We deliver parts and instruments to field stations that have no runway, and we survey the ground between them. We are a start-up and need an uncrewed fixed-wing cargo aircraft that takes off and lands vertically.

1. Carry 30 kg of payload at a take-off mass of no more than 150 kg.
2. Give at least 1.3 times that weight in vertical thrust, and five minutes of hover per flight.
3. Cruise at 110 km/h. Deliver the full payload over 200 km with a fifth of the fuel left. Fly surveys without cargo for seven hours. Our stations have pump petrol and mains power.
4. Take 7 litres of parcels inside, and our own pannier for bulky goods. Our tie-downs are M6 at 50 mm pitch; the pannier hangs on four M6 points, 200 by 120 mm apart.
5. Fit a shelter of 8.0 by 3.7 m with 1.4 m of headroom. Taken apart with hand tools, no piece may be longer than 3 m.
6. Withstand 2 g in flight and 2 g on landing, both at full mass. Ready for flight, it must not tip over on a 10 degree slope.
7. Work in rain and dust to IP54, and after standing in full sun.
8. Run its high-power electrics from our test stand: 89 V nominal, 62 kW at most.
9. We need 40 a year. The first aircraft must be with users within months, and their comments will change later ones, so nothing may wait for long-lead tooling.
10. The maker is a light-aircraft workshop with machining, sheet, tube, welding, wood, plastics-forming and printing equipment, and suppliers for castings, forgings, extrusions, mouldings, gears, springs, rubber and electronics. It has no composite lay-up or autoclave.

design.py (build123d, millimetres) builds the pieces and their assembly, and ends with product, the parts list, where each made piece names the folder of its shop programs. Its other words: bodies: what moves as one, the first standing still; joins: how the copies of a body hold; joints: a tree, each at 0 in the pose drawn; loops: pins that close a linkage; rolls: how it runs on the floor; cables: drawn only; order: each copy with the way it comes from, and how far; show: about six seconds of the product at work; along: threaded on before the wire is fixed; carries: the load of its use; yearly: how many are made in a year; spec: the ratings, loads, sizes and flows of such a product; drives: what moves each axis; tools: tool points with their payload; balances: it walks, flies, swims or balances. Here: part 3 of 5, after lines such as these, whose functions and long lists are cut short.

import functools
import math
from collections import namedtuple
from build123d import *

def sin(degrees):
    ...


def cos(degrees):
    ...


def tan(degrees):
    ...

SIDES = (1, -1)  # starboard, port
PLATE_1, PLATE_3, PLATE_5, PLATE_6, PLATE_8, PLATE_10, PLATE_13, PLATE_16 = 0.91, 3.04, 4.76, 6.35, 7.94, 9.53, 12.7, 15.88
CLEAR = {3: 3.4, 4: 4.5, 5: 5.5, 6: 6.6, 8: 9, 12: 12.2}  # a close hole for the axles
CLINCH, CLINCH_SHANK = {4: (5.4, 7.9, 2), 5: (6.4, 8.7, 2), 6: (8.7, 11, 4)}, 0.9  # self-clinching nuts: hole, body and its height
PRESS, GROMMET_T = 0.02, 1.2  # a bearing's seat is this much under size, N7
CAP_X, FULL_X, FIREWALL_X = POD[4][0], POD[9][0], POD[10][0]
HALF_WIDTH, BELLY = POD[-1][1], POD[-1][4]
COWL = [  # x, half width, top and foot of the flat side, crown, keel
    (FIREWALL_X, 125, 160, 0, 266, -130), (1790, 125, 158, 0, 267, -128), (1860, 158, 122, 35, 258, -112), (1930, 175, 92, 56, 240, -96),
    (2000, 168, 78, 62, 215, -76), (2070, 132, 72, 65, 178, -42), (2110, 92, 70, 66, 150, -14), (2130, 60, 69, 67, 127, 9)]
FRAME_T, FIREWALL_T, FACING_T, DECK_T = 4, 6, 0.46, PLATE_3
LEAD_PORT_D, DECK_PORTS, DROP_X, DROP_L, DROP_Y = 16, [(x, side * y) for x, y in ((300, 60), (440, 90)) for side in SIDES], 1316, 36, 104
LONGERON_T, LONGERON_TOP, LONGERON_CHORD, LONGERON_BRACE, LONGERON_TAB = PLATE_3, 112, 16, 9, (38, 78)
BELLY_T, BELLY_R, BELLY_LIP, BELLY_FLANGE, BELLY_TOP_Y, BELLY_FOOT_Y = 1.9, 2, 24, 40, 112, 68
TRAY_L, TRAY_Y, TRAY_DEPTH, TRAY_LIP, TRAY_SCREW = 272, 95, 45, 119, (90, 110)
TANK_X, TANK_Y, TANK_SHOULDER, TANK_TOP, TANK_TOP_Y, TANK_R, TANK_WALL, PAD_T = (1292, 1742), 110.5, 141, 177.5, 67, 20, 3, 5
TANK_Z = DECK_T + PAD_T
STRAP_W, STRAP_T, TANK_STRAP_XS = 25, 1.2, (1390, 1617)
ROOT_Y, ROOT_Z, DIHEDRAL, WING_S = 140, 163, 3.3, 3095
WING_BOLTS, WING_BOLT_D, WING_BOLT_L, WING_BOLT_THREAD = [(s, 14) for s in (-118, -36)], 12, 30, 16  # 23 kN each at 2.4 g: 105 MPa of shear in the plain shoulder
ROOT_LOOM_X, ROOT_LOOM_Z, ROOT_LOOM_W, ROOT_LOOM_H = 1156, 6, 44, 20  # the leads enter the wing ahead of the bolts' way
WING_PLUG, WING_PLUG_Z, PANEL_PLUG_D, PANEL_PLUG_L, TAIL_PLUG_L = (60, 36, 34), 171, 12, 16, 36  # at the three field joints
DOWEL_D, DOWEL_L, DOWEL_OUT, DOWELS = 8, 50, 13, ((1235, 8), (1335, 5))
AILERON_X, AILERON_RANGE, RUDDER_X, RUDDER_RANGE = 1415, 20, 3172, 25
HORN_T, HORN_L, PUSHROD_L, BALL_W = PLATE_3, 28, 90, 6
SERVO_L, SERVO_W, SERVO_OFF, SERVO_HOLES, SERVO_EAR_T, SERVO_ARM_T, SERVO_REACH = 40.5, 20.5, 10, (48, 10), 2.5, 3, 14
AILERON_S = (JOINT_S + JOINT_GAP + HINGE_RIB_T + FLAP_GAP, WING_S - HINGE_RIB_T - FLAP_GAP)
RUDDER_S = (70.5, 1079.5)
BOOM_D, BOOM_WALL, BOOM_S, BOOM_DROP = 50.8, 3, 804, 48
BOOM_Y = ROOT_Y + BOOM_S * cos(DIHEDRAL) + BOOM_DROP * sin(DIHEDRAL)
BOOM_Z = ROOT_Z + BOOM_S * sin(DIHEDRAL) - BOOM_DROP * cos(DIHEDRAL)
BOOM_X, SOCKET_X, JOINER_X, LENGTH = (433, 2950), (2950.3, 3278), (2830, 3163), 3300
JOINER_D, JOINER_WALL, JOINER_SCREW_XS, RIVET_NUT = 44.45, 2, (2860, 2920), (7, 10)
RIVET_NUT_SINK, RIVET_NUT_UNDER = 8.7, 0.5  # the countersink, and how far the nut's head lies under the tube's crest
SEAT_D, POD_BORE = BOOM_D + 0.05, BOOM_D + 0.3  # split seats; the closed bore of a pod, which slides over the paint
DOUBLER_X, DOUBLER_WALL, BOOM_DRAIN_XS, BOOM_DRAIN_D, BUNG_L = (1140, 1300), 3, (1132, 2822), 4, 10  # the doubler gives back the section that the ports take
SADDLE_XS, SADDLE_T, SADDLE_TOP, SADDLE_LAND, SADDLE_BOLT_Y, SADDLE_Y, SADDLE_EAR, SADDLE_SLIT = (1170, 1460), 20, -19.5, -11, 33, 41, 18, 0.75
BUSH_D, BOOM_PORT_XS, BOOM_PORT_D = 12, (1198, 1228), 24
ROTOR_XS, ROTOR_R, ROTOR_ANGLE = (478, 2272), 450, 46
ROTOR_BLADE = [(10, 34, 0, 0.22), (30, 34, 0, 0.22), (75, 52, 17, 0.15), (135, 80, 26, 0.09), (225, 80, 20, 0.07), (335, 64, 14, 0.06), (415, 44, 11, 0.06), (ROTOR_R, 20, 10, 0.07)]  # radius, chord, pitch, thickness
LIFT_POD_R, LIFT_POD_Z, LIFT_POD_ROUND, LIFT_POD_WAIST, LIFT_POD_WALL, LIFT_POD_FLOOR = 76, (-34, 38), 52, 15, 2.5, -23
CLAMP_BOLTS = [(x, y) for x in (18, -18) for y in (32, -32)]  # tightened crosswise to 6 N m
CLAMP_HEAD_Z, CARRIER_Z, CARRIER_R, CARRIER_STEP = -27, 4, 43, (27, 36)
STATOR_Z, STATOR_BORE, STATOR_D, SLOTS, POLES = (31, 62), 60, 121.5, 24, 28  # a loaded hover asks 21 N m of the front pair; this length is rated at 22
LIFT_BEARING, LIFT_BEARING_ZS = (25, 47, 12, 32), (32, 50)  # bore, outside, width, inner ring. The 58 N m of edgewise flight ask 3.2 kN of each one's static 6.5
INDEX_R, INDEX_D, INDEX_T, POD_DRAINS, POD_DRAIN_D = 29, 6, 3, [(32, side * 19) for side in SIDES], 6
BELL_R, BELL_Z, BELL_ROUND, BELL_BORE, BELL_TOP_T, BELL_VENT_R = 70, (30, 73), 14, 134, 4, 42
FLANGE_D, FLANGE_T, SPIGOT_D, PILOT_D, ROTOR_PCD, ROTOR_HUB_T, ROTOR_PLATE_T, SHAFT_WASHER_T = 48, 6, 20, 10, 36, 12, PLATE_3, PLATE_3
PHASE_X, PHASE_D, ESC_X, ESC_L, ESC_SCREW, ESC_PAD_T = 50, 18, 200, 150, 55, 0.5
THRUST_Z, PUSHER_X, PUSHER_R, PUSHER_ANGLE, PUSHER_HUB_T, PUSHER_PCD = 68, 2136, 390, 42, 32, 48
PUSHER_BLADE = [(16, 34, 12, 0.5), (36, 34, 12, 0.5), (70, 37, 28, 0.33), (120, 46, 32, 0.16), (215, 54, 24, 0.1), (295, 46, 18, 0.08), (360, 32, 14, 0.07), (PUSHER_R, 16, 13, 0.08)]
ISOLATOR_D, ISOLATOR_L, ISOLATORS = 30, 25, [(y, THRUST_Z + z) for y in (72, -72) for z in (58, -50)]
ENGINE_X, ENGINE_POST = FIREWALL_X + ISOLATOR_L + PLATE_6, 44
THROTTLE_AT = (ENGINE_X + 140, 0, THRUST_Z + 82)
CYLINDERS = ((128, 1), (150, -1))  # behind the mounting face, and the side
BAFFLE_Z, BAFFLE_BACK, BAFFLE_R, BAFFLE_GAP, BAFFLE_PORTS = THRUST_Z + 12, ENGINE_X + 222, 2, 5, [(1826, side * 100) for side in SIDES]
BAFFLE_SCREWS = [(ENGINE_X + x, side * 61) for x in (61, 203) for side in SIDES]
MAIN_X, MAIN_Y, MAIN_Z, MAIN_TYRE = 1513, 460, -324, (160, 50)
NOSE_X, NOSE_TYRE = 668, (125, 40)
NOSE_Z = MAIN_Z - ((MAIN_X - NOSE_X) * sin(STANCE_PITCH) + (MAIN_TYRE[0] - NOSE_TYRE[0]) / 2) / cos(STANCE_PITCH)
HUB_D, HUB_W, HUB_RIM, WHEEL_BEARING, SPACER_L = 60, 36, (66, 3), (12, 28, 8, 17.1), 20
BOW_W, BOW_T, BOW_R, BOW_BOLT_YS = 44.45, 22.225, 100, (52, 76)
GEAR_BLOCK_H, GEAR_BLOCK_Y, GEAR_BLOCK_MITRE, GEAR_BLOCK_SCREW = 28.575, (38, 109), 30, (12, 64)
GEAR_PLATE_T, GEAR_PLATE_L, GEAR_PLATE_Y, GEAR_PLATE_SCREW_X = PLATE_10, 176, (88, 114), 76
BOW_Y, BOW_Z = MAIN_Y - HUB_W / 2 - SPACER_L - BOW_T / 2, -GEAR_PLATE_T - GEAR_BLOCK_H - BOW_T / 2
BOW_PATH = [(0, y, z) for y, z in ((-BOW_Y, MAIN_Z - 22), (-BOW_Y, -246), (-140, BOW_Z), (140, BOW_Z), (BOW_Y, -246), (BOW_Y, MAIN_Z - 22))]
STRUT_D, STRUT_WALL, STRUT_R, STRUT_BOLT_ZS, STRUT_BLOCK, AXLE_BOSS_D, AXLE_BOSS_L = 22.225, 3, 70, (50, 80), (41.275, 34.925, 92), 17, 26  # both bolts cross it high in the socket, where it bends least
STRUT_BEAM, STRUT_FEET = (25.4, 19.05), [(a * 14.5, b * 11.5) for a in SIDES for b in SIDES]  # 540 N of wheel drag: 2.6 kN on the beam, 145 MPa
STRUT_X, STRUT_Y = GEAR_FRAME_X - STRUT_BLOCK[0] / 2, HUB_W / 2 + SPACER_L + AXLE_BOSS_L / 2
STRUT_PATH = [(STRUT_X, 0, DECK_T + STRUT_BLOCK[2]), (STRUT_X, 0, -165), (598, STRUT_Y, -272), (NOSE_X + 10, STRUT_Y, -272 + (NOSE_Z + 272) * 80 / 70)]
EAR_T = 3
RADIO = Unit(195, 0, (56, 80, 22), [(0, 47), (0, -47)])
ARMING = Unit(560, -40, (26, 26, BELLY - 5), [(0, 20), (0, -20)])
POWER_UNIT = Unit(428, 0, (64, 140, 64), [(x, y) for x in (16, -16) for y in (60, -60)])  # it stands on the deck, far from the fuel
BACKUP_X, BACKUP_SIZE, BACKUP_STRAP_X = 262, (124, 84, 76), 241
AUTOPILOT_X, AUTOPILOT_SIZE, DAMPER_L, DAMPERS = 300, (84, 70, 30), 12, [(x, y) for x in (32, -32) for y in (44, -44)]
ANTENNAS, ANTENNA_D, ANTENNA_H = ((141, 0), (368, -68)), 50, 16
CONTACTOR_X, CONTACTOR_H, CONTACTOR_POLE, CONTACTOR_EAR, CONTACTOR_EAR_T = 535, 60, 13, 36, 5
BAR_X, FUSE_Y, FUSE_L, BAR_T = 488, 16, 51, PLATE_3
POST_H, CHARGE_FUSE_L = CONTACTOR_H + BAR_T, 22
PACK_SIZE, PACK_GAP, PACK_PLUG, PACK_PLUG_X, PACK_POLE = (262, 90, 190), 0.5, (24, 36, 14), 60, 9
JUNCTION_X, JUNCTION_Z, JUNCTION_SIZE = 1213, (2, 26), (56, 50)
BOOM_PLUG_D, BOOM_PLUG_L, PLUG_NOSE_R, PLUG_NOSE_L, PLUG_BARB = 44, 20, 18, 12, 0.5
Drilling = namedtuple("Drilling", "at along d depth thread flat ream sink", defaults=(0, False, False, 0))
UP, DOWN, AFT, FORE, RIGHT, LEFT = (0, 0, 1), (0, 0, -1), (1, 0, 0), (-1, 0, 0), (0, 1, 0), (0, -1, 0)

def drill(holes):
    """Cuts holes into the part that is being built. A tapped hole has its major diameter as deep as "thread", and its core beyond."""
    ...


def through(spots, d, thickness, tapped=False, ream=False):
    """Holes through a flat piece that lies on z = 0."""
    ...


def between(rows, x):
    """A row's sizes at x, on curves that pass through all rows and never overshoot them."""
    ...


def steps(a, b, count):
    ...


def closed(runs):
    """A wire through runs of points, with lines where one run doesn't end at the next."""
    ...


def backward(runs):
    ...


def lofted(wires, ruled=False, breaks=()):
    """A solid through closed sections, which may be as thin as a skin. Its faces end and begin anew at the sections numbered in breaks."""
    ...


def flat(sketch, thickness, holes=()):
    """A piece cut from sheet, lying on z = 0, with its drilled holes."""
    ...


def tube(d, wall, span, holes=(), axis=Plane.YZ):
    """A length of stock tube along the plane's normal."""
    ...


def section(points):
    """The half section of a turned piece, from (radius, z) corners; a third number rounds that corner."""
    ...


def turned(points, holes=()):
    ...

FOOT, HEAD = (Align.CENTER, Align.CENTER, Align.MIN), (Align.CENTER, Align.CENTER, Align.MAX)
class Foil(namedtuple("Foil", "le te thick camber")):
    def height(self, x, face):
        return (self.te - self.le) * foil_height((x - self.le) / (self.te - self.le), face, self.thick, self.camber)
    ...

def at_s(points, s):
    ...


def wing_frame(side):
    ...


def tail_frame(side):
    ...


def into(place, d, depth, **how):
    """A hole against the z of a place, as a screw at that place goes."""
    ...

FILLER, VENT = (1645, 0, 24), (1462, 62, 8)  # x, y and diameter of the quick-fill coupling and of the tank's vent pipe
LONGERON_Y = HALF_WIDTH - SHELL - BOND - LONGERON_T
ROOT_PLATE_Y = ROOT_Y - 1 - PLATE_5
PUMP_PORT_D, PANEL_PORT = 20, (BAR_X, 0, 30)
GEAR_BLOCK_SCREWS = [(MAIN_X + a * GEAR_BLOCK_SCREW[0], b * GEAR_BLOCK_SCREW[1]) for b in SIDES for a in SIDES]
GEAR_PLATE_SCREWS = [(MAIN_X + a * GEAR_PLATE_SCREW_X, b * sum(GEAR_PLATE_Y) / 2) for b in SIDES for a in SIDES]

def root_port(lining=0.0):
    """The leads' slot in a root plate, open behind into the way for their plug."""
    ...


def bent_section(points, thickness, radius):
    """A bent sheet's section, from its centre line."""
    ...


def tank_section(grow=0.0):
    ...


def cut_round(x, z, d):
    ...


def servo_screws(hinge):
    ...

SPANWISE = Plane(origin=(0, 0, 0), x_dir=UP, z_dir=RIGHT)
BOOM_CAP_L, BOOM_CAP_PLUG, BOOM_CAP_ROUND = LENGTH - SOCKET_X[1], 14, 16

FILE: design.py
BOOM_CAP = [(0, BOOM_CAP_L), (0, 8), (16, 8), (16, -BOOM_CAP_PLUG), (21.75, -BOOM_CAP_PLUG), (22.25, 0.5 - BOOM_CAP_PLUG), (22.25, 0), (BOOM_D / 2, 0), (BOOM_D / 2, BOOM_CAP_L, BOOM_CAP_ROUND)]


def make_boom_cap():
    return turned(BOOM_CAP)


SADDLE_H = SADDLE_TOP + BOOM_DROP
SADDLE_RING = 32
SADDLE_HOLES = [Drilling((side * SADDLE_BOLT_Y, SADDLE_H, SADDLE_T / 2), LEFT, CLEAR[6], SADDLE_H + 3) for side in SIDES]
SADDLE_PIN = Pos(0, 0, SADDLE_T / 2) * Rot(0, 0, -DIHEDRAL) * Rot(90, 0, 0) * Pos(0, 0, SADDLE_RING - 1)
SADDLE_CAP_HOLES = [*(Drilling((side * SADDLE_BOLT_Y, -SADDLE_EAR, SADDLE_T / 2), RIGHT, CLEAR[6], SADDLE_EAR + 3) for side in SIDES), into(SADDLE_PIN, 5, 11, thread=8)]


def saddle_outline():
    with BuildSketch() as outline:
        with Locations((0, SADDLE_SLIT)):
            Rectangle(2 * SADDLE_Y, SADDLE_H - SADDLE_SLIT, align=(Align.CENTER, Align.MIN))
        fillet(outline.vertices(), 2)
        Circle(SEAT_D / 2, mode=Mode.SUBTRACT)
    return outline.sketch


def saddle_cap_outline():
    with BuildSketch() as outline:
        RectangleRounded(2 * SADDLE_Y, 2 * SADDLE_EAR, 2)
        Circle(SADDLE_RING)
        fillet([v for v in outline.vertices() if abs(v.Y + SADDLE_EAR) < 0.01 and abs(v.X) < SADDLE_RING], 5)
        with Locations(Rot(0, 0, -DIHEDRAL) * Pos(0, 1 - SADDLE_RING)):
            Rectangle(30, 4, align=(Align.CENTER, Align.MAX), mode=Mode.SUBTRACT)
        with Locations((0, -SADDLE_SLIT)):
            Rectangle(100, 50, align=(Align.CENTER, Align.MIN), mode=Mode.SUBTRACT)
        Circle(SEAT_D / 2, mode=Mode.SUBTRACT)
    return outline.sketch


def make_saddle():
    return flat(saddle_outline(), SADDLE_T, SADDLE_HOLES)


def make_saddle_cap():
    return flat(saddle_cap_outline(), SADDLE_T, SADDLE_CAP_HOLES)


def ring(bore, d, length, edge=0.3):
    """The half section of a plain spacer."""
    return [(bore / 2, 0), (d / 2 - edge, 0), (d / 2, edge), (d / 2, length - edge), (d / 2 - edge, length), (bore / 2, length)]


SADDLE_BUSH = ring(CLEAR[6], BUSH_D, SADDLE_LAND - SADDLE_TOP)


def make_saddle_bush():
    """Takes the saddle bolt's pull past the wing skin."""
    return turned(SADDLE_BUSH)


# ======================================================================================== lift units

def bowl(depth, floor):
    """A pod's side from the rim down to the floor, depth under the outside."""
    r, centre = LIFT_POD_ROUND - depth, LIFT_POD_R - LIFT_POD_ROUND
    last = math.degrees(math.asin((LIFT_POD_WAIST - floor) / r))
    return [[(centre + r, LIFT_POD_Z[1]), (centre + r, LIFT_POD_WAIST)], [(centre + r * cos(a), LIFT_POD_WAIST - r * sin(a)) for a in (0, last / 2, last)]]


def lift_pod_section():
    outside, inside = bowl(0, LIFT_POD_Z[0]), bowl(LIFT_POD_WALL, LIFT_POD_FLOOR)
    return Plane.XZ * Face(closed([*outside, [(0, LIFT_POD_Z[0]), (0, LIFT_POD_FLOOR)], *backward(inside)]))


POD_PIN_Z = -31
LIFT_POD_HOLES = [
    *(Drilling((x, y, LIFT_POD_Z[0]), UP, 11, CLAMP_HEAD_Z - LIFT_POD_Z[0], flat=True) for x, y in CLAMP_BOLTS), *(Drilling((x, y, CLAMP_HEAD_Z), UP, CLEAR[6], 7) for x, y in CLAMP_BOLTS),
    Drilling((0, 0, LIFT_POD_Z[0]), UP, 10, POD_PIN_Z - LIFT_POD_Z[0], flat=True), *(Drilling((x, y, LIFT_POD_Z[0]), UP, POD_DRAIN_D, 14) for x, y in POD_DRAINS)]
POD_BORE_Z = (POD_BORE - SEAT_D) / 2  # the boom lies in the bottom of the bore
POD_PIN_TAP = Drilling((0, 0, POD_PIN_Z), UP, 5, 11, 8)
FRONT_POD_STOP = BOOM_X[0] - ROTOR_XS[0] - 1


def lift_pod(bore_to):
    """The fairing under a motor, and the lower half of its clamp."""
    with BuildPart() as pod:
        revolve(lift_pod_section(), Axis.Z)
        with BuildSketch(Plane.YZ.offset(bore_to)):
            with Locations((0, POD_BORE_Z)):
                Circle(POD_BORE / 2)
        extrude(amount=2 * LIFT_POD_R + 4, mode=Mode.SUBTRACT)
        drill([*LIFT_POD_HOLES, POD_PIN_TAP])
    return pod.part


def make_front_pod():
    return lift_pod(FRONT_POD_STOP)


def make_rear_pod():
    return lift_pod(-LIFT_POD_R - 2)


BEARING_R, BEARING_W = (LIFT_BEARING[1] - PRESS) / 2, LIFT_BEARING[2]
SEAT_R = STATOR_BORE / 2 - 0.02
CARRIER = [
    (BEARING_R + 0.5, CARRIER_Z), (CARRIER_R, CARRIER_Z), (CARRIER_R, CARRIER_STEP[0]), (CARRIER_STEP[1], CARRIER_STEP[0]), (CARRIER_STEP[1], STATOR_Z[0]), (SEAT_R, STATOR_Z[0]),
    (SEAT_R, STATOR_Z[1] - 0.5), (SEAT_R - 0.5, STATOR_Z[1]), (BEARING_R + 0.3, STATOR_Z[1]), (BEARING_R, STATOR_Z[1] - 0.3), (BEARING_R, LIFT_BEARING_ZS[1]), (BEARING_R - 1.5, LIFT_BEARING_ZS[1]),
    (BEARING_R - 1.5, LIFT_BEARING_ZS[0] + BEARING_W), (BEARING_R, LIFT_BEARING_ZS[0] + BEARING_W), (BEARING_R, LIFT_BEARING_ZS[0] - 0.5), (BEARING_R + 0.5, LIFT_BEARING_ZS[0] - 1.5)]
CARRIER_HOLES = [Drilling((x, y, CARRIER_Z), UP, 6, 20, 16) for x, y in CLAMP_BOLTS]


def make_stator_carrier():
    """Bearing housing, seat of the stator, and the upper half of the clamp round the boom."""
    with BuildPart() as carrier:
        revolve(section(CARRIER), Axis.Z)
        Cylinder(SEAT_D / 2, 100, rotation=(0, 90, 0), mode=Mode.SUBTRACT)
        drill(CARRIER_HOLES)
    return carrier.part


def pcd(d, count, start=0):
    return [(d / 2 * cos(start + 360 * k / count), d / 2 * sin(start + 360 * k / count)) for k in range(count)]


BELL_CEILING = BELL_Z[1] - BELL_TOP_T
BELL = [(SPIGOT_D / 2, BELL_Z[1]), (SPIGOT_D / 2, BELL_CEILING), (59.5, BELL_CEILING), (62.5, BELL_CEILING - 3), (62.5, STATOR_Z[1]), (BELL_BORE / 2, STATOR_Z[1]), (BELL_BORE / 2, BELL_Z[0] + 0.5),
        (BELL_BORE / 2 + 0.5, BELL_Z[0]), (BELL_R, BELL_Z[0]), (BELL_R, BELL_Z[1], BELL_ROUND)]
ROTOR_BOLTS = pcd(ROTOR_PCD, 4, 45)
BELL_HOLES = [Drilling((x, y, BELL_Z[1]), DOWN, d, BELL_TOP_T + d / 2) for spots, d in ((ROTOR_BOLTS, CLEAR[5]), (pcd(2 * BELL_VENT_R, 8, 22.5), 16)) for x, y in spots]


def make_bell():
    return turned(BELL, BELL_HOLES)


SHAFT_R, SHAFT_END, FLANGE_Z = LIFT_BEARING[0] / 2, LIFT_BEARING_ZS[0] + 0.3, BELL_CEILING - FLANGE_T
SHAFT_TOP = BELL_Z[1] + ROTOR_HUB_T - 2
SHAFT = [(0, SHAFT_END), (SHAFT_R - 0.5, SHAFT_END), (SHAFT_R, SHAFT_END + 0.5), (SHAFT_R, STATOR_Z[1]), (SHAFT_R + 1.5, STATOR_Z[1]), (SHAFT_R + 1.5, FLANGE_Z), (FLANGE_D / 2, FLANGE_Z), (FLANGE_D / 2, BELL_CEILING),
         (SPIGOT_D / 2 - 0.02, BELL_CEILING), (SPIGOT_D / 2 - 0.02, BELL_Z[1] - 0.7), (SPIGOT_D / 2 - 0.52, BELL_Z[1] - 0.2), (PILOT_D / 2 - 0.02, BELL_Z[1] - 0.2), (PILOT_D / 2 - 0.02, SHAFT_TOP - 0.5), (PILOT_D / 2 - 0.52, SHAFT_TOP), (0, SHAFT_TOP)]
SHAFT_SCREWS = pcd(14, 2)  # two, off the axis, so that neither way of turning undoes them
SHAFT_HOLES = [*(Drilling((x, y, BELL_CEILING), DOWN, 5, FLANGE_T + 4, FLANGE_T + 1.6) for x, y in ROTOR_BOLTS), *(Drilling((x, y, SHAFT_END), UP, 4, 12, 9) for x, y in SHAFT_SCREWS)]


def make_rotor_shaft():
    """Rotor hub: four M5 on 36, pilot 10."""
    return turned(SHAFT, SHAFT_HOLES)


BEARING_SPACER = (LIFT_BEARING[0] + 0.1, 30, LIFT_BEARING_ZS[1] - LIFT_BEARING_ZS[0] - BEARING_W)  # bore, outside, length


def make_bearing_spacer():
    return sleeve(*BEARING_SPACER[:2], 0, BEARING_SPACER[2])


def disc(d, thickness, holes=(), hole_d=0):
    with BuildSketch() as outline:
        Circle(d / 2)
        for x, y in holes:
            cut_round(x, y, hole_d)
    return flat(outline.sketch, thickness)


def make_shaft_washer():
    """Carries the rotor's thrust to the lower bearing."""
    return disc(30, SHAFT_WASHER_T, SHAFT_SCREWS, CLEAR[4])


def make_rotor_plate():
    return disc(FLANGE_D, ROTOR_PLATE_T, ROTOR_BOLTS, CLEAR[5])


# ======================================================================================== engine mount and landing gear

PUSHER_BOLTS = pcd(PUSHER_PCD, 6)
ENGINE_BOLTS = [(a * ENGINE_POST, THRUST_Z + b * ENGINE_POST) for a in SIDES for b in SIDES]


def make_pusher_plate():
    """Pusher hub: six M6 on 48."""
    return disc(64, PLATE_5, PUSHER_BOLTS, CLEAR[6])


def make_engine_plate():
    with BuildSketch() as outline:
        with Locations((0, (ISOLATORS[0][1] + ISOLATORS[1][1]) / 2)):
            RectangleRounded(2 * ISOLATORS[0][0] + ISOLATOR_D, ISOLATORS[0][1] - ISOLATORS[1][1] + ISOLATOR_D, ISOLATOR_D / 2)
        cut_round(0, THRUST_Z, 92)
        for side in SIDES:
            with Locations((side * 70, THRUST_Z + 4)):
                SlotOverall(60, 18, rotation=90, mode=Mode.SUBTRACT)
        with Locations(ISOLATORS):
            Circle(CLEAR[8] / 2, mode=Mode.SUBTRACT)
        with Locations(ENGINE_BOLTS):
            Circle(CLEAR[6] / 2, mode=Mode.SUBTRACT)
    return flat(outline.sketch, PLATE_6)


def cowl_half_width(x, z):
    w, high, _, crown, _ = between(COWL, x)
    return w * math.sqrt(1 - (max(z - high, 0) / (crown - high)) ** 2)


BAFFLE_WALL_Y, BAFFLE_FOOT, BAFFLE_NOTCH = round(cowl_half_width(BAFFLE_BACK, BAFFLE_Z)) - BAFFLE_GAP - 2, 6, (96, 28)  # the notch passes the crankcase's nose
BAFFLE_WALL_H = round(between(COWL, BAFFLE_BACK)[3]) - BAFFLE_GAP - 2 - BAFFLE_Z


def baffle_half_width(x):
    """The floor's edge keeps its gap square to the cowl, in which the engine shakes on its mounts."""
    ahead, here, behind = (cowl_half_width(x + step, BAFFLE_Z + PLATE_1) for step in (-0.5, 0, 0.5))
    return round(here - BAFFLE_GAP * math.hypot(1, behind - ahead), 1)


def baffle_floor(end):
    """The plan up to that x: close to the cowl outside, and to the engine's plate, crankcase and fins inside."""
    edge = [(FIREWALL_X + 3, 95), (FIREWALL_X + 9, 95), (FIREWALL_X + 9, 114), (ENGINE_X - 3, 114),
            *((x, baffle_half_width(x)) for x in steps(ENGINE_X + 2, BAFFLE_BACK - 30, 16)), (BAFFLE_BACK - 12, BAFFLE_WALL_Y), (end, BAFFLE_WALL_Y)]
    with BuildSketch() as plan:
        Polygon(*((x, -y) for x, y in edge), *edge[::-1], align=None)
        with Locations((ENGINE_X - PLATE_6 / 2, 0)):
            Rectangle(PLATE_6 + 2, 2 * ISOLATORS[0][0] + ISOLATOR_D + 2, mode=Mode.SUBTRACT)
        with Locations((ENGINE_X, 0)):
            Rectangle(209, 108, align=(Align.MIN, Align.CENTER), mode=Mode.SUBTRACT)
            Rectangle(300, BAFFLE_NOTCH[0], align=(Align.MIN, Align.CENTER), mode=Mode.SUBTRACT)
        for x, side in CYLINDERS:
            for width, reach in ((91, 128), (68, 146)):
                with Locations((ENGINE_X + x, side * reach / 2)):
                    Rectangle(width, reach, mode=Mode.SUBTRACT)
        for spots, d in ((BAFFLE_SCREWS, CLEAR[4]), (BAFFLE_PORTS, LEAD_PORT_D)):
            with Locations(spots):
                Circle(d / 2, mode=Mode.SUBTRACT)
    return plan.sketch


def baffle_wall():
    """The rear wall, from the floor's underside up."""
    with BuildSketch() as wall:
        with Locations((0, BAFFLE_FOOT)):
            Ellipse(BAFFLE_WALL_Y, BAFFLE_WALL_H - BAFFLE_FOOT)
            Rectangle(4 * BAFFLE_WALL_Y, 2 * BAFFLE_WALL_H, align=(Align.CENTER, Align.MAX), mode=Mode.SUBTRACT)
        Rectangle(2 * BAFFLE_WALL_Y, BAFFLE_FOOT, align=(Align.CENTER, Align.MIN))
        Rectangle(BAFFLE_NOTCH[0], 2 * BAFFLE_NOTCH[1], mode=Mode.SUBTRACT)
    return wall.sketch

def make_baffle():
    """Parts the cowl at the cylinders, so that the scoop's air has to pass down through the fins."""
    t, start = PLATE_1 / 2, BAFFLE_BACK - BAFFLE_FOOT
    with BuildPart() as baffle:
        extrude(Plane.XZ * bent_section([(FIREWALL_X, t), (BAFFLE_BACK - t, t), (BAFFLE_BACK - t, BAFFLE_WALL_H + 1)], PLATE_1, BAFFLE_R), 2 * HALF_WIDTH, both=True)
        with BuildPart(mode=Mode.INTERSECT):
            extrude(baffle_floor(start), BAFFLE_FOOT, dir=UP)
            extrude(Plane.YZ.offset(start) * baffle_wall(), BAFFLE_FOOT + 1, dir=AFT)
    return baffle.part


BOW_HOLES = [*(Drilling((0, side * y, BOW_Z - BOW_T / 2), UP, CLEAR[8], BOW_T + 4) for side in SIDES for y in BOW_BOLT_YS),
             *(Drilling((0, side * (BOW_Y + BOW_T / 2), MAIN_Z), (0, -side, 0), CLEAR[12], BOW_T + 5) for side in SIDES)]


def make_main_bow():
    with BuildPart() as bow:
        extrude(Plane.YZ * bent_section([p[1:] for p in BOW_PATH], BOW_T, BOW_R - BOW_T / 2), BOW_W / 2, both=True)
        drill(BOW_HOLES)
    return bow.part


GEAR_BLOCK_HOLES = [*(Drilling((y, -GEAR_BLOCK_H, BOW_W / 2), RIGHT, 8, 23, 18) for y in BOW_BOLT_YS),
                    *(Drilling((GEAR_BLOCK_SCREW[1], 0, BOW_W / 2 + a * GEAR_BLOCK_SCREW[0]), LEFT, 6, 18, 14.5) for a in SIDES)]


GEAR_PLATE_HOLES = [*through([(x - MAIN_X, y) for x, y in GEAR_PLATE_SCREWS[:2]], 6, GEAR_PLATE_T, tapped=True), *through([(x - MAIN_X, y) for x, y in GEAR_BLOCK_SCREWS[:2]], CLEAR[6], GEAR_PLATE_T)]


def make_gear_plate():
    """Its arms take a wheel's drag into the deck, beside the longeron."""
    inner, outer = GEAR_PLATE_Y
    with BuildSketch() as outline:
        with Locations((0, outer)):
            RectangleRounded(GEAR_PLATE_L, outer - inner, 6, align=(Align.CENTER, Align.MAX))
            Rectangle(BOW_W, outer - GEAR_BLOCK_Y[0], align=(Align.CENTER, Align.MAX))
        fillet([v for v in outline.vertices() if abs(v.Y - inner) < 0.01 and abs(v.X) < BOW_W], 6)
    return flat(outline.sketch, GEAR_PLATE_T, GEAR_PLATE_HOLES)


def make_gear_block():
    """Its outer end is mitred to the bilge."""
    (inner, outer), flare = GEAR_BLOCK_Y, GEAR_BLOCK_H / 2 * tan(GEAR_BLOCK_MITRE)
    with BuildSketch() as outline:
        Polygon((inner, 0), (inner, -GEAR_BLOCK_H), (outer - flare, -GEAR_BLOCK_H), (outer + flare, 0), align=None)
    return flat(outline.sketch, BOW_W, GEAR_BLOCK_HOLES)


STRUT_HOLES = [*(Drilling((STRUT_X + STRUT_D / 2, 0, z), FORE, 8.2, STRUT_D + 4) for z in STRUT_BOLT_ZS), Drilling((NOSE_X, STRUT_Y + STRUT_D / 2, NOSE_Z), LEFT, AXLE_BOSS_D, STRUT_D + 6)]


def make_nose_strut():
    with BuildPart() as strut:
        with BuildLine() as path:
            FilletPolyline(*STRUT_PATH, radius=STRUT_R)
        with BuildSketch(Plane(STRUT_PATH[0], z_dir=DOWN)):
            Circle(STRUT_D / 2)
            Circle(STRUT_D / 2 - STRUT_WALL, mode=Mode.SUBTRACT)
        sweep(path=path.line)
        drill(STRUT_HOLES)
    return strut.part


STRUT_SOCKET = Drilling((0, 0, STRUT_BLOCK[2]), DOWN, 22.3, STRUT_BLOCK[2] + 9, ream=True)
STRUT_BLOCK_HOLES = [hole for z in STRUT_BOLT_ZS for hole in (Drilling((STRUT_BLOCK[0] / 2, 0, z - DECK_T), FORE, 8.2, 15), Drilling((-STRUT_BLOCK[0] / 2, 0, z - DECK_T), AFT, 8, 17, 13))]
STRUT_BLOCK_HOLES += [Drilling((x, y, 0), UP, 5, 14, 10.5) for x, y in STRUT_FEET]
STRUT_BEAM_HOLES = [Drilling((STRUT_BEAM[0], 0, 0), FORE, CLEAR[8], STRUT_BEAM[0] + 4)]


def make_strut_block():
    with BuildPart() as block:
        Box(*STRUT_BLOCK, align=FOOT)
        drill([STRUT_SOCKET, *STRUT_BLOCK_HOLES])
    return block.part


def make_strut_beam():
    """Takes the pull of the nose strut's top to both longerons."""
    with BuildPart() as beam:
        Box(STRUT_BEAM[0], 2 * (LONGERON_Y + LONGERON_T), STRUT_BEAM[1], align=(Align.MIN, Align.CENTER, Align.CENTER))
        drill(STRUT_BEAM_HOLES)
    return beam.part


HUB_SEAT_R = (WHEEL_BEARING[1] - PRESS) / 2
HUB_HALF = [(HUB_SEAT_R - 1.5, HUB_W / 2 - WHEEL_BEARING[2]), (HUB_SEAT_R, HUB_W / 2 - WHEEL_BEARING[2]), (HUB_SEAT_R, HUB_W / 2 - 0.3), (HUB_SEAT_R + 0.3, HUB_W / 2),
            (HUB_RIM[0] / 2 - 0.5, HUB_W / 2), (HUB_RIM[0] / 2, HUB_W / 2 - 0.5), (HUB_RIM[0] / 2, HUB_W / 2 - HUB_RIM[1]), (HUB_D / 2, HUB_W / 2 - HUB_RIM[1])]
HUB = HUB_HALF + [(r, -z) for r, z in HUB_HALF[::-1]]
AXLE_SPACER, AXLE_BOSS = ring(CLEAR[12], 16.8, SPACER_L), ring(CLEAR[12], AXLE_BOSS_D - 0.1, AXLE_BOSS_L)


def make_wheel_hub():
    return turned(HUB)


def make_axle_spacer():
    return turned(AXLE_SPACER)


def make_axle_boss():
    """Welded through the nose strut's end."""
    return turned(AXLE_BOSS)


# ======================================================================================== bought parts

def screw(d, length, button=False):
    """ISO 4762, or ISO 7380 with button."""
    with BuildPart() as piece:
        if button:
            r, h = {3: 2.85, 4: 3.8, 5: 4.75, 6: 5.25, 8: 7}[d], 0.55 * d
            head = [(r, 0), (r, 0.15 * h), (0.9 * r, 0.4 * h), (0.41 * r, h), (0, h)]
        else:
            r, h = {3: 2.75, 4: 3.5, 5: 4.25, 6: 5, 8: 6.5, 10: 8, 12: 9}[d], d
            head = [(r, 0), (r, 0.9 * h), (0.9 * r, h), (0, h)]
        revolve(section([(0, -length), (0.4 * d, -length), (d / 2, 0.1 * d - length), (d / 2, 0), *head]), Axis.Z)
        with BuildSketch(Plane.XY.offset(h)):
            RegularPolygon((0.3 if button else 0.4) * d, 6, major_radius=False)
        extrude(amount=-0.55 * h, mode=Mode.SUBTRACT)
    return piece.part


def make_wing_bolt():
    """ISO 7379: its ground shoulder lies in both shear planes."""
    r, tip = WING_BOLT_D / 2 - 0.015, -WING_BOLT_L - WING_BOLT_THREAD
    with BuildPart() as bolt:
        revolve(section([(0, tip), (4, tip), (5, tip + 1), (5, -WING_BOLT_L), (r - 0.5, -WING_BOLT_L), (r, 0.5 - WING_BOLT_L), (r, 0), (9, 0), (9, 7.2), (8.2, 8), (0, 8)]), Axis.Z)
        with BuildSketch(Plane.XY.offset(8)):
            RegularPolygon(3, 6, major_radius=False)
        extrude(amount=-4.5, mode=Mode.SUBTRACT)
    return bolt.part


ANCHOR_NUT_H = 12


def make_anchor_nut():
    return turned([(5, 0), (14, 0), (14, 1.5), (8, 1.5), (8, ANCHOR_NUT_H), (5, ANCHOR_NUT_H)])


def make_rivet_nut():
    """Its countersunk head's face is z = 0."""
    r, head = RIVET_NUT[0] / 2, RIVET_NUT_SINK / 2 - RIVET_NUT_UNDER
    return turned([(2.5, -RIVET_NUT[1]), (r, -RIVET_NUT[1]), (r, r - head), (head, 0), (2.5, 0)])


def make_axle_nut():
    """ISO 7040 M12."""
    with BuildPart() as nut:
        with BuildSketch():
            RegularPolygon(9, 6, major_radius=False)
        extrude(amount=10.8)
        Cylinder(8.4, 14.4, align=FOOT)
        Cylinder(6, 14.4, align=FOOT, mode=Mode.SUBTRACT)
    return nut.part


def make_dowel():
    """ISO 2338."""
    r = DOWEL_D / 2
    return turned([(0, 0), (r - 0.8, 0), (r, 0.8), (r, DOWEL_L - 0.8), (r - 0.8, DOWEL_L), (0, DOWEL_L)])


def sleeve(bore, d, low, high):
    return turned([(bore / 2, low), (d / 2, low), (d / 2, high), (bore / 2, high)])


def clinch_nut(d):
    hole, body, height = CLINCH[d]
    return turned([(d / 2, -CLINCH_SHANK), (hole / 2, -CLINCH_SHANK), (hole / 2, 0), (body / 2, 0), (body / 2, height), (d / 2, height)])


def grommet(d, wall):
    """Lines a hole in a wall whose face is z = 0."""
    r = d / 2 - GROMMET_T
    return turned([(r, -wall - 1), (d / 2, -wall - 1), (d / 2, 0), (d / 2 + 2, 0), (d / 2 + 2, GROMMET_T), (r, GROMMET_T)])


def make_root_grommet():
    """Lines the leads' slot in a root rib."""
    with BuildSketch() as lining:
        with Locations((ROOT_LOOM_X, ROOT_LOOM_Z)):
            SlotOverall(ROOT_LOOM_W, ROOT_LOOM_H)
            SlotOverall(ROOT_LOOM_W - 2 * GROMMET_T, ROOT_LOOM_H - 2 * GROMMET_T, mode=Mode.SUBTRACT)
    return flat(lining.sketch, PLATE_5)


def make_root_edging():
    """Lines the port in a root plate."""
    with BuildSketch() as lining:
        add(root_port())
        add(root_port(GROMMET_T), mode=Mode.SUBTRACT)
    return flat(lining.sketch, PLATE_5)


def boom_grommet(d, wall=BOOM_WALL):
    """Lines a hole in a boom, and follows its round. Its origin is on the boom's axis."""
    with BuildPart() as piece:
        add(sleeve(d - 2 * GROMMET_T, d + 4, 0, BOOM_D))
        add(tube(BOOM_D + 2 * GROMMET_T, wall + GROMMET_T + 1, (-d, d)), mode=Mode.INTERSECT)
        add(tube(BOOM_D, wall + 2, (-d, d), [Drilling((0, 0, 0), UP, d, BOOM_D)]), mode=Mode.SUBTRACT)
    return piece.part


def inner_ring(bearing):
    return sleeve(bearing[0], bearing[3], 0, bearing[2])


def outer_ring(bearing):
    """With its balls and seals."""
    r, big, w = bearing[3] / 2 + 0.1, bearing[1] / 2, bearing[2]
    return turned([(r, 0.3), (big - 1.7, 0.3), (big - 1.7, 0), (big, 0), (big, w), (big - 1.7, w), (big - 1.7, w - 0.3), (r, w - 0.3)])


TOOTH_W, TOOTH_R, COIL_W = 5.5, (44.5, 58), 11
AIR_GAP, MAGNET_T, MAGNET_W = 0.6, 2.3, 11.5


def make_stator_core():
    with BuildPart() as core:
        with BuildSketch(Plane.XY.offset(STATOR_Z[0])):
            Circle(STATOR_D / 2)
            Circle(TOOTH_R[1] + 0.5, mode=Mode.SUBTRACT)
            with PolarLocations(STATOR_D / 2, SLOTS, 180 / SLOTS):
                Rectangle(8, 2.5, mode=Mode.SUBTRACT)
            with PolarLocations(48, SLOTS):
                Rectangle(23, TOOTH_W)
            Circle(TOOTH_R[0] - 3)
            Circle(STATOR_BORE / 2, mode=Mode.SUBTRACT)
        extrude(amount=STATOR_Z[1] - STATOR_Z[0])
    return core.part


def make_stator_winding():
    """A coil on each tooth, and the ring of their links."""
    stack = STATOR_Z[1] - STATOR_Z[0]
    with BuildPart() as coil:
        with BuildSketch(Plane((TOOTH_R[0], 0, sum(STATOR_Z) / 2), x_dir=RIGHT, z_dir=AFT)):
            RectangleRounded(COIL_W, stack + 7, 3)
            Rectangle(TOOTH_W + 0.04, stack + 0.04, mode=Mode.SUBTRACT)
        extrude(amount=TOOTH_R[1] - TOOTH_R[0])
    with BuildPart() as winding:
        with PolarLocations(0, SLOTS):
            add(coil.part)
        add(sleeve(2 * TOOTH_R[0] + 4, 2 * TOOTH_R[0] + 12, STATOR_Z[0] - 3, STATOR_Z[0] - 1))
    return winding.part


def make_magnet_ring():
    with BuildPart() as magnets:
        with BuildSketch(Plane.XY.offset(STATOR_Z[0])):
            Circle(BELL_BORE / 2 - 0.03)
            Circle(STATOR_D / 2 + AIR_GAP + MAGNET_T, mode=Mode.SUBTRACT)
            with PolarLocations(STATOR_D / 2 + AIR_GAP, POLES):
                Rectangle(MAGNET_T + 0.25, MAGNET_W, align=(Align.MIN, Align.CENTER))
        extrude(amount=STATOR_Z[1] - STATOR_Z[0])
    return magnets.part


def propeller(blade, hub_d, hub_t, bolts, bolt_d, pilot_d):
    """Two blades along y; it turns anticlockwise about z and thrusts toward +z."""
    def wire(r):
        chord, pitch, thick = between(blade, r)
        foil = Foil(-0.42 * chord, 0.58 * chord, thick, 0.03 * min(pitch / 10, 1))
        return Pos(0, r, hub_t / 2) * Rot(0, pitch, 0) * closed([at_s(foil.face(1, 0.4)[::2], 0), at_s(foil.face(-1, 0.4)[::-2], 0)])

    radii = [row[0] for row in blade]
    one = lofted([wire(r) for r in sorted(radii + [(a + b) / 2 for a, b in zip(radii[:-2], radii[1:])])])
    with BuildPart() as piece:
        Cylinder(hub_d / 2, hub_t, align=FOOT)
        with PolarLocations(0, 2):
            add(one)
        drill([*through(bolts, bolt_d, hub_t + 4), *through([(0, 0)], pilot_d, hub_t + 4)])
    return piece.part


@functools.cache
def make_anticlockwise_rotor():
    return propeller(ROTOR_BLADE, 52, ROTOR_HUB_T, ROTOR_BOLTS, CLEAR[5], PILOT_D)


def make_clockwise_rotor():
    return mirror(make_anticlockwise_rotor(), Plane.YZ)


def make_pusher():
    """Fitted with its thrust toward the engine."""
    return propeller(PUSHER_BLADE, 68, PUSHER_HUB_T, PUSHER_BOLTS, CLEAR[6], 12)


ESC_R = BOOM_D / 2 - BOOM_WALL - ESC_PAD_T
ESC_TAPS = [Drilling((a * ESC_SCREW, 0, -ESC_R), UP, 4, 9, 9) for a in SIDES]


def half_round(r, bore, holes):
    with BuildPart() as piece:
        with BuildSketch(Plane.YZ):
            Circle(r)
            if bore:
                Circle(bore, mode=Mode.SUBTRACT)
            with Locations((0, -1)):
                Rectangle(60, 30, align=(Align.CENTER, Align.MIN), mode=Mode.SUBTRACT)
        extrude(amount=ESC_L / 2, both=True)
        drill(holes)
    return piece.part


def make_lift_controller():
    """A half-round case that lies in the boom, under the rotor's wash. The boom sheds 4.3 W/K there: the 180 W of hover warm the case by 45 K."""
    return half_round(ESC_R, 0, ESC_TAPS)


def make_controller_pad():
    """Carries the controller's heat to the boom, 60 W/K."""
    return half_round(ESC_R + ESC_PAD_T, ESC_R, [Drilling((a * ESC_SCREW, 0, -BOOM_D / 2), UP, 6, 8) for a in SIDES])


def make_boom_bung():
    r = BOOM_D / 2 - BOOM_WALL + 0.03
    return turned([(0, 0), (r, 0), (r, BUNG_L - 1), (r - 1, BUNG_L), (r - 2.5, BUNG_L), (r - 2.5, 2), (0, 2)])


def make_index_magnet():
    return sleeve(0, INDEX_D, 0, INDEX_T)


def make_index_sensor():
    """It meets a magnet when the blades lie along the boom."""
    return block((7, 6, INDEX_T), 0.5)


def make_boom_plug():
    """Ends all of a boom's leads. It hangs under z = 0, and is mated through the skin before the boom is lifted into its saddles."""
    r, nose, tip = BOOM_PLUG_D / 2, PLUG_NOSE_R, PLUG_NOSE_L
    latch = [(nose, 0), (nose, tip - 3), (nose + PLUG_BARB, tip - 3), (nose - 0.3, tip), (nose - 1.2, tip), (nose - 1.2, 0)]
    return turned([(0, -BOOM_PLUG_L), (r - 2, -BOOM_PLUG_L), (r, 2 - BOOM_PLUG_L), (r, -1), (r - 1, 0), *latch, (0, 0)])


def make_boom_junction():
    """Splits a wing's feed and signal lead to the two controllers and the tail."""
    mouth, groove, ledge, floor = PLUG_NOSE_R + 0.1, PLUG_NOSE_R + PLUG_BARB + 0.1, PLUG_NOSE_L - 3.05, PLUG_NOSE_L + 0.3
    with BuildPart() as junction:
        add(block((*JUNCTION_SIZE, JUNCTION_Z[1] - JUNCTION_Z[0]), 2))
        revolve(section([(0, 0), (mouth, 0), (mouth, ledge), (groove, ledge), (groove, floor), (0, floor)]), Axis.Z, mode=Mode.SUBTRACT)
    return junction.part


CRANK_L, HUB_FLANGE_T = PUSHER_X - ENGINE_X, 12
MANIFOLD_Z, THROTTLE_SCREW_X = 58, 30
ENGINE_TAPS = [*(Drilling((0, y, z - THRUST_Z), AFT, 6, 14, 14) for y, z in ENGINE_BOLTS),
               *(Drilling((THROTTLE_AT[0] - ENGINE_X + a * THROTTLE_SCREW_X, 0, MANIFOLD_Z), DOWN, 5, 10, 10) for a in SIDES),
               *(Drilling((x - ENGINE_X, y, BAFFLE_Z - THRUST_Z), DOWN, 4, 9, 9) for x, y in BAFFLE_SCREWS)]
CRANK_TAPS = [Drilling((x, y, 0), DOWN, 6, HUB_FLANGE_T, HUB_FLANGE_T) for x, y in PUSHER_BOLTS]


def make_engine():
    """Crankcase, starter-alternator, two finned cylinders with their plugs, and the silencer. Its origin is on the crank's axis, at the mounting face."""
    posts = [(y, z - THRUST_Z) for y, z in ENGINE_BOLTS]
    with BuildPart() as engine:
        with BuildSketch():
            Polygon((8, 0), (8, 48), (12, 52), (52, 52), (52, 40), (72, 40), (76, 52), (204, 52), (226, 32), (CRANK_L - 30, 24), (CRANK_L - 30, 12.6), (60, 12.6), (60, 0), align=None)
        revolve(axis=Axis.X)
        with BuildSketch(Plane.YZ):
            with Locations(posts):
                Circle(8)
        extrude(amount=62)
        with BuildSketch(Plane.YZ.offset(56)):
            RectangleRounded(2 * ENGINE_POST + 16, 2 * ENGINE_POST + 16, 8)
            Circle(20, mode=Mode.SUBTRACT)
        extrude(amount=10)
        for x, side in CYLINDERS:
            fins = [p for k in range(9) for p in ((33, 60 + 8 * k), (45, 60 + 8 * k), (45, 62.5 + 8 * k), (33, 62.5 + 8 * k))]
            with Locations(Pos(x, 0, 0) * Rot(-side * 90, 0, 0)):
                add(turned([(0, 40), (33, 40), *fins, (33, 140), (24, 146), (9, 146), (9, 163), (0, 163)]))
            with Locations((x, side * 72, -55)):
                Cylinder(10, 60)
        with Locations((139, 0, -88)):
            Cylinder(28, 190, rotation=(90, 0, 0))
        with Locations((139, 0, -88)):
            Cylinder(13, 62, align=HEAD)
        with Locations((139, 0, -110)):
            Cylinder(11, 45, align=HEAD, mode=Mode.SUBTRACT)
        with Locations((THROTTLE_AT[0] - ENGINE_X, 0, 40)):
            Box(76, 44, MANIFOLD_Z - 40, align=FOOT)
            Cylinder(17, MANIFOLD_Z - 40, align=FOOT, mode=Mode.SUBTRACT)
        with Locations([(x - ENGINE_X, y - math.copysign(11, y), BAFFLE_Z - THRUST_Z) for x, y in BAFFLE_SCREWS]):
            Box(10, 34, 11, align=HEAD)
        drill(ENGINE_TAPS)
    return engine.part


def make_crankshaft():
    """Its propeller flange faces along z."""
    return turned([(0, 61 - CRANK_L), (12.5, 61 - CRANK_L), (12.5, -29), (18, -29), (18, -HUB_FLANGE_T), (32, -HUB_FLANGE_T), (32, 0), (5.98, 0), (5.98, 15), (0, 15)], CRANK_TAPS)


THROTTLE_H, THROTTLE_FLANGE = THROTTLE_AT[2] - THRUST_Z - MANIFOLD_Z, 5


def make_throttle_body():
    """With its servo on one side and the air filter on top. Its origin is the middle of the butterfly."""
    with BuildPart() as body:
        revolve(section([(17, -THROTTLE_H), (21, -THROTTLE_H), (21, THROTTLE_H), (25, THROTTLE_H), (25, THROTTLE_H + 28), (17, THROTTLE_H + 28)]), Axis.Z)
        with BuildSketch(Plane.XY.offset(-THROTTLE_H)):
            SlotCenterToCenter(2 * THROTTLE_SCREW_X, 14)
            Circle(18, mode=Mode.SUBTRACT)
            with GridLocations(2 * THROTTLE_SCREW_X, 0, 2, 1):
                Circle(CLEAR[5] / 2, mode=Mode.SUBTRACT)
        extrude(amount=THROTTLE_FLANGE)
        with Locations((0, 36, 0)):
            Box(40, 34, 22)
        with Locations((0, 6, 0)):
            Cylinder(3.05, 62, rotation=(90, 0, 0), mode=Mode.SUBTRACT)
    return body.part


def make_throttle_butterfly():
    with BuildPart() as butterfly:
        Cylinder(16.8, 1.2)
        with Locations((0, 7, 0)):
            Cylinder(3, 59.8, rotation=(90, 0, 0))
    return butterfly.part


def make_isolator():
    """A rubber bobbin with an M8 socket in each end."""
    return turned([(0, 11), (4, 11), (4, 0), (ISOLATOR_D / 2, 0), (ISOLATOR_D / 2, 3), (ISOLATOR_D / 2 - 2, ISOLATOR_L / 2), (ISOLATOR_D / 2, ISOLATOR_L - 3), (ISOLATOR_D / 2, ISOLATOR_L), (4, ISOLATOR_L), (4, ISOLATOR_L - 11), (0, ISOLATOR_L - 11)])


def make_servo():
    """Standard 40 x 20 case, holes 48 x 10. Its origin is on the output axis, in the face of the ears that lies on the rib."""
    with BuildPart() as case:
        with BuildSketch(SPANWISE.offset(-10)):
            with Locations((0, SERVO_OFF)):
                RectangleRounded(SERVO_W, SERVO_L, 1.5)
        extrude(amount=38)
        with Locations((SERVO_OFF, -SERVO_EAR_T / 2, 0)):
            Box(55, SERVO_EAR_T, 18)
        with BuildSketch(SPANWISE.offset(-10)):
            Circle(7)
        extrude(amount=-2)
        drill([Drilling((0, -12, 0), RIGHT, 6.1, 10), *(Drilling((x - AILERON_X + PUSHROD_L, -3, z), RIGHT, CLEAR[3], 3) for x, z in servo_screws(AILERON_X))])
    return case.part


SERVO_ARM_TAP = [Drilling((0, -SERVO_REACH, -HORN_L), LEFT, 3, SERVO_ARM_T, SERVO_ARM_T)]


def make_servo_arm():
    """The splined output with its arm."""
    with BuildPart() as arm:
        with BuildSketch(SPANWISE.offset(-SERVO_REACH)):
            Circle(6.5)
            with Locations((-HORN_L / 2, 0)):
                SlotCenterToCenter(HORN_L, 8)
        extrude(amount=-SERVO_ARM_T)
        with BuildSketch(SPANWISE.offset(-SERVO_REACH)):
            Circle(3)
        extrude(amount=SERVO_REACH - 2.1)
        drill(SERVO_ARM_TAP)
    return arm.part


def make_pushrod():
    with BuildPart() as rod:
        with Locations((PUSHROD_L / 2, 0, 0)):
            Cylinder(1.5, PUSHROD_L - 8, rotation=(0, 90, 0))
        with Locations((11, 0, 0), (PUSHROD_L - 11, 0, 0)):
            Cylinder(2.2, 14, rotation=(0, 90, 0))
        with Locations((0, 0, 0), (PUSHROD_L, 0, 0)):
            Cylinder(5.2, 4.6, rotation=(90, 0, 0))
            Sphere(3.85, rotation=(90, 0, 0), mode=Mode.SUBTRACT)
    return rod.part


def make_pushrod_ball():
    with BuildPart() as ball:
        Sphere(3.8)
        Box(10, 10, BALL_W, mode=Mode.INTERSECT)
        Cylinder(1.55, BALL_W, mode=Mode.SUBTRACT)
    return ball.part


def tyre(d, w):
    seat = [(HUB_D / 2, HUB_W / 2 - HUB_RIM[1]), (HUB_RIM[0] / 2, HUB_W / 2 - HUB_RIM[1]), (HUB_RIM[0] / 2, HUB_W / 2), (HUB_RIM[0] / 2 + 7, w / 2), (d / 2, w / 2, w / 2 - 2)]
    return turned(seat + [(p[0], -p[1], *p[2:]) for p in seat[::-1]])


def boxed(unit):
    """A case on an eared base; it hangs under z = 0."""
    with BuildPart() as case:
        with BuildSketch():
            RectangleRounded(*unit.size[:2], 4) if unit is not ARMING else Circle(unit.size[0] / 2)
        extrude(amount=-unit.size[2])
        with BuildSketch():
            x, y = unit.screws[0]
            SlotCenterToCenter(2 * abs(y or x), 12, rotation=90 if y else 0)
        extrude(amount=-EAR_T)
        if unit is RADIO:
            with Locations((0, 0, -unit.size[2])):
                with GridLocations(8, 0, int(unit.size[0] // 8) - 1, 1):
                    Box(4, unit.size[1], 10, mode=Mode.SUBTRACT)
        drill([Drilling((x, y, 0), DOWN, CLEAR[4], EAR_T) for x, y in unit.screws])
    return case.part


def block(size, round_):
    with BuildPart() as piece:
        with BuildSketch(Plane.YZ):
            RectangleRounded(*size[1:], round_, align=(Align.CENTER, Align.MIN))
        extrude(amount=size[0] / 2, both=True)
    return piece.part


POWER_TAPS = [Drilling((x, y, 0), UP, 4, 9, 9) for x, y in POWER_UNIT.screws]


def make_power_unit():
    """A finned case that screws down on the deck."""
    length, width, height = POWER_UNIT.size
    with BuildPart() as case:
        add(block(POWER_UNIT.size, 3))
        with Locations((0, 0, height)):
            with GridLocations(0, 8, 1, width // 8 - 2):
                Box(length, 4, 20, mode=Mode.SUBTRACT)
        drill(POWER_TAPS)
    return case.part


def terminal_boot(d):
    """Pushes over a terminal screw's head, and covers the lug under it."""
    r = {6: 5, 8: 6.5}[d] - 0.2
    return turned([(r, 0), (11, 0), (11, 1.5), (r + 1.5, 3), (r + 1.5, d + 1.5), (0, d + 1.5), (0, d), (r, d)])


def make_lift_battery():
    """Its keyed plug lies on top, so that the leads follow as the tray is lowered."""
    with BuildPart() as pack:
        add(block(PACK_SIZE, 5))
        with Locations((PACK_PLUG_X, 0, PACK_SIZE[2])):
            Box(*PACK_PLUG, align=FOOT)
    return pack.part


def make_wing_plug():
    return block(WING_PLUG, 8)


def make_panel_socket():
    """Its mouth is at z = 0."""
    return turned([(0, -PANEL_PLUG_L), (PANEL_PLUG_D / 2, -PANEL_PLUG_L), (PANEL_PLUG_D / 2, 0), (4.8, 0), (4, -1), (4, -8), (0, -8)])


def make_panel_plug():
    return turned([(0, -8), (2.7, -8), (3.5, -7), (3.5, 0), (PANEL_PLUG_D / 2, 0), (PANEL_PLUG_D / 2, PANEL_PLUG_L), (0, PANEL_PLUG_L)])


def make_tail_plug():
    """Plug and socket, on a flange in the joiner's mouth."""
    r, half = JOINER_D / 2 - JOINER_WALL - 0.05, TAIL_PLUG_L / 2
    return turned([(0, -half), (7, -half), (7, 0), (r, 0), (r, 6), (7, 6), (7, half), (0, half)])


def make_charge_fuse():
    """It hangs under z = 0 by its M6 stud."""
    return turned([(0, 6), (3, 6), (3, 0), (6, 0), (6, -CHARGE_FUSE_L), (0, -CHARGE_FUSE_L)])


def make_autopilot():
    with BuildPart() as case:
        add(block(AUTOPILOT_SIZE, 3))
        with BuildSketch():
            RectangleRounded(AUTOPILOT_SIZE[0] - 6, 2 * DAMPERS[0][1] + 12, 5)
            with Locations(DAMPERS):
                Circle(CLEAR[3] / 2, mode=Mode.SUBTRACT)
        extrude(amount=EAR_T)
    return case.part


def post(d, length):
    """An M3 stud on top, an M3 socket underneath; it hangs under z = 0."""
    return turned([(0, DECK_T), (1.5, DECK_T), (1.5, 0), (d / 2, 0), (d / 2, -length), (1.5, -length), (1.5, 6 - length), (0, 6 - length)])


CONTACTOR_TAPS = [Drilling((a * CONTACTOR_POLE, 0, CONTACTOR_H), DOWN, 8, 13, 13) for a in SIDES]


def make_contactor():
    with BuildPart() as contactor:
        Cylinder(28, CONTACTOR_H - 6, align=FOOT)
        with BuildSketch():
            SlotCenterToCenter(2 * CONTACTOR_EAR, 16, rotation=90)
        extrude(amount=CONTACTOR_EAR_T)
        with Locations([(a * CONTACTOR_POLE, 0) for a in SIDES]):
            Cylinder(8, CONTACTOR_H, align=FOOT)
        drill([*CONTACTOR_TAPS, *through([(0, a * CONTACTOR_EAR) for a in SIDES], CLEAR[5], CONTACTOR_EAR_T)])
    return contactor.part


def make_insulator():
    return turned([(0, 12), (3, 12), (3, 0), (12, 0), (12, 10), (9, 14), (9, POST_H - 14), (12, POST_H - 10), (12, POST_H), (3, POST_H), (3, POST_H - 12), (0, POST_H - 12)])


LUG_T = 1.5


def make_fuse():
    with BuildPart() as fuse:
        with BuildSketch():
            SlotCenterToCenter(FUSE_L, 16, rotation=90)
            with GridLocations(0, FUSE_L, 1, 2):
                Circle(CLEAR[6] / 2, mode=Mode.SUBTRACT)
        extrude(amount=LUG_T)
        with Locations((0, 0, LUG_T / 2)):
            Box(19, 24, 10)
    return fuse.part


def lug(d):
    """A crimped ring lug; its barrel points along x."""
    with BuildPart() as piece:
        with BuildSketch():
            Circle(8)
            Rectangle(17, 12, align=(Align.MIN, Align.CENTER))
            Circle(CLEAR[d] / 2, mode=Mode.SUBTRACT)
        extrude(amount=LUG_T)
        with BuildSketch(Plane.YZ.offset(14)):
            with Locations((0, 7.2)):
                Circle(7)
        extrude(amount=16)
    return piece.part


NECK_R = PUMP_PORT_D / 2 - 2 + 0.04  # the rubber bush of a push-in fitting. All three pull out from below before the tank comes out


def make_tank_fitting():
    """It hangs under z = 0."""
    r = PUMP_PORT_D / 2
    return turned([(3, TANK_WALL + 2), (NECK_R, TANK_WALL + 2), (NECK_R, 0), (r + 2, 0), (r + 2, -4), (5, -4), (5, -18), (3, -18)])


def make_tank_vent():
    """A standpipe from just under the tank's top to the outside of the belly."""
    r, pipe, top, low = PUMP_PORT_D / 2, VENT[2] / 2, TANK_TOP - TANK_WALL - 5 - TANK_Z, -TANK_Z - BELLY
    return turned([(2.5, top), (pipe, top), (pipe, TANK_WALL + 2), (NECK_R, TANK_WALL + 2), (NECK_R, 0), (r + 2, 0), (r + 2, -4), (pipe, -4), (pipe, low), (2.5, low)])


def make_filler():
    r, low = FILLER[2] / 2, -TANK_Z - BELLY + 2
    return turned([(5, TANK_WALL + 2), (NECK_R, TANK_WALL + 2), (NECK_R, 0), (r, 0), (r, -4), (8, -4), (8, low + 30), (r, low + 26), (r, low), (8, low), (8, low + 12), (5, low + 12)])


def strap(inside):
    """A closed band of webbing round that section."""
    with BuildPart() as band:
        with BuildSketch(Plane.YZ):
            add(inside)
            offset(amount=STRAP_T)
            add(inside, mode=Mode.SUBTRACT)
        extrude(amount=STRAP_W / 2, both=True)
    return band.part


def make_tank_strap():
    with BuildSketch() as inside:
        add(tank_section())
        Rectangle(2 * TANK_Y, TANK_SHOULDER / 2, align=(Align.CENTER, Align.MIN))
    return strap(inside.sketch)


def make_battery_strap():
    with BuildSketch() as inside:
        with Locations((0, -TRAY_DEPTH)):
            RectangleRounded(2 * PACK_SIZE[1] + PACK_GAP, PACK_SIZE[2] + BELLY_T, 5, align=(Align.CENTER, Align.MIN))
    return strap(inside.sketch)


def make_backup_strap():
    with BuildSketch() as inside:
        RectangleRounded(BACKUP_SIZE[1] + 1, BACKUP_SIZE[2] + DECK_T, 0.5, align=(Align.CENTER, Align.MIN))
    return strap(inside.sketch)


def make_backup_battery():
    return block(BACKUP_SIZE, 2)


def make_antenna():
    return turned([(0, 0), (ANTENNA_D / 2, 0), (ANTENNA_D / 2, ANTENNA_H, 8), (0, ANTENNA_H)])


# ======================================================================================== where the pieces sit

HERE, OVER = Location(), Rot(180, 0, 0)


def across(x):
    """The place of a frame whose front face is at x."""
    return Plane.YZ.offset(x).location


def looking(point, direction):
    """The place of a screw whose head looks that way."""
    return Plane(point, z_dir=direction).location


def heads(holes, frame=HERE, over=0.0):
    """The places of the screws in these holes, their heads that far over the mouths."""
    return [frame * looking(hole.at, -Vector(hole.along)) * Pos(0, 0, over) for hole in holes]


def upright(spots, z, direction=UP):
    return [looking((x, y, z), direction) for x, y in spots]


def copies(piece, places):
    return [place * piece for place in places]


class Panel(namedtuple("Panel", "frame hand")):
    """A wing or tail panel: its frame, and the sign of y along its span."""

    def point(self, x, s, z):
        return self.frame * Pos(x, self.hand * s, z)

    def along(self, x, z, s=0):
        return self.point(x, s, z) * Rot(0, 0, 0 if self.hand > 0 else 180)

    def rolled(self, x=0, s=0):
        return self.point(x, s, 0) * (HERE if self.hand > 0 else OVER)

    def rib(self, s, thickness):
        return self.point(0, s + thickness if self.hand > 0 else s, 0) * Rot(90, 0, 0)

    def screw(self, x, s, z, outward):
        return self.point(x, s, z) * Rot(-90 * self.hand * outward, 0, 0)

    def way(self, x, s, z):
        return self.point(x, s, z).position - self.frame.position


WINGS = [Panel(wing_frame(side), side) for side in SIDES]
ROOT_PLATES = [Panel(Pos(0, 0, ROOT_Z), side).rib(ROOT_PLATE_Y, PLATE_5) for side in SIDES]
TAILS = [Panel(tail_frame(side), -side) for side in SIDES]
SURFACES = [*((wing, AILERON_X, AILERON_S) for wing in WINGS), *((tail, RUDDER_X, RUDDER_S) for tail in TAILS)]
BOOMS = [Pos(0, side * BOOM_Y, BOOM_Z) for side in SIDES]


def ribs(panels, stations, thickness):
    return [panel.rib(s, thickness) for panel in panels for s in stations]
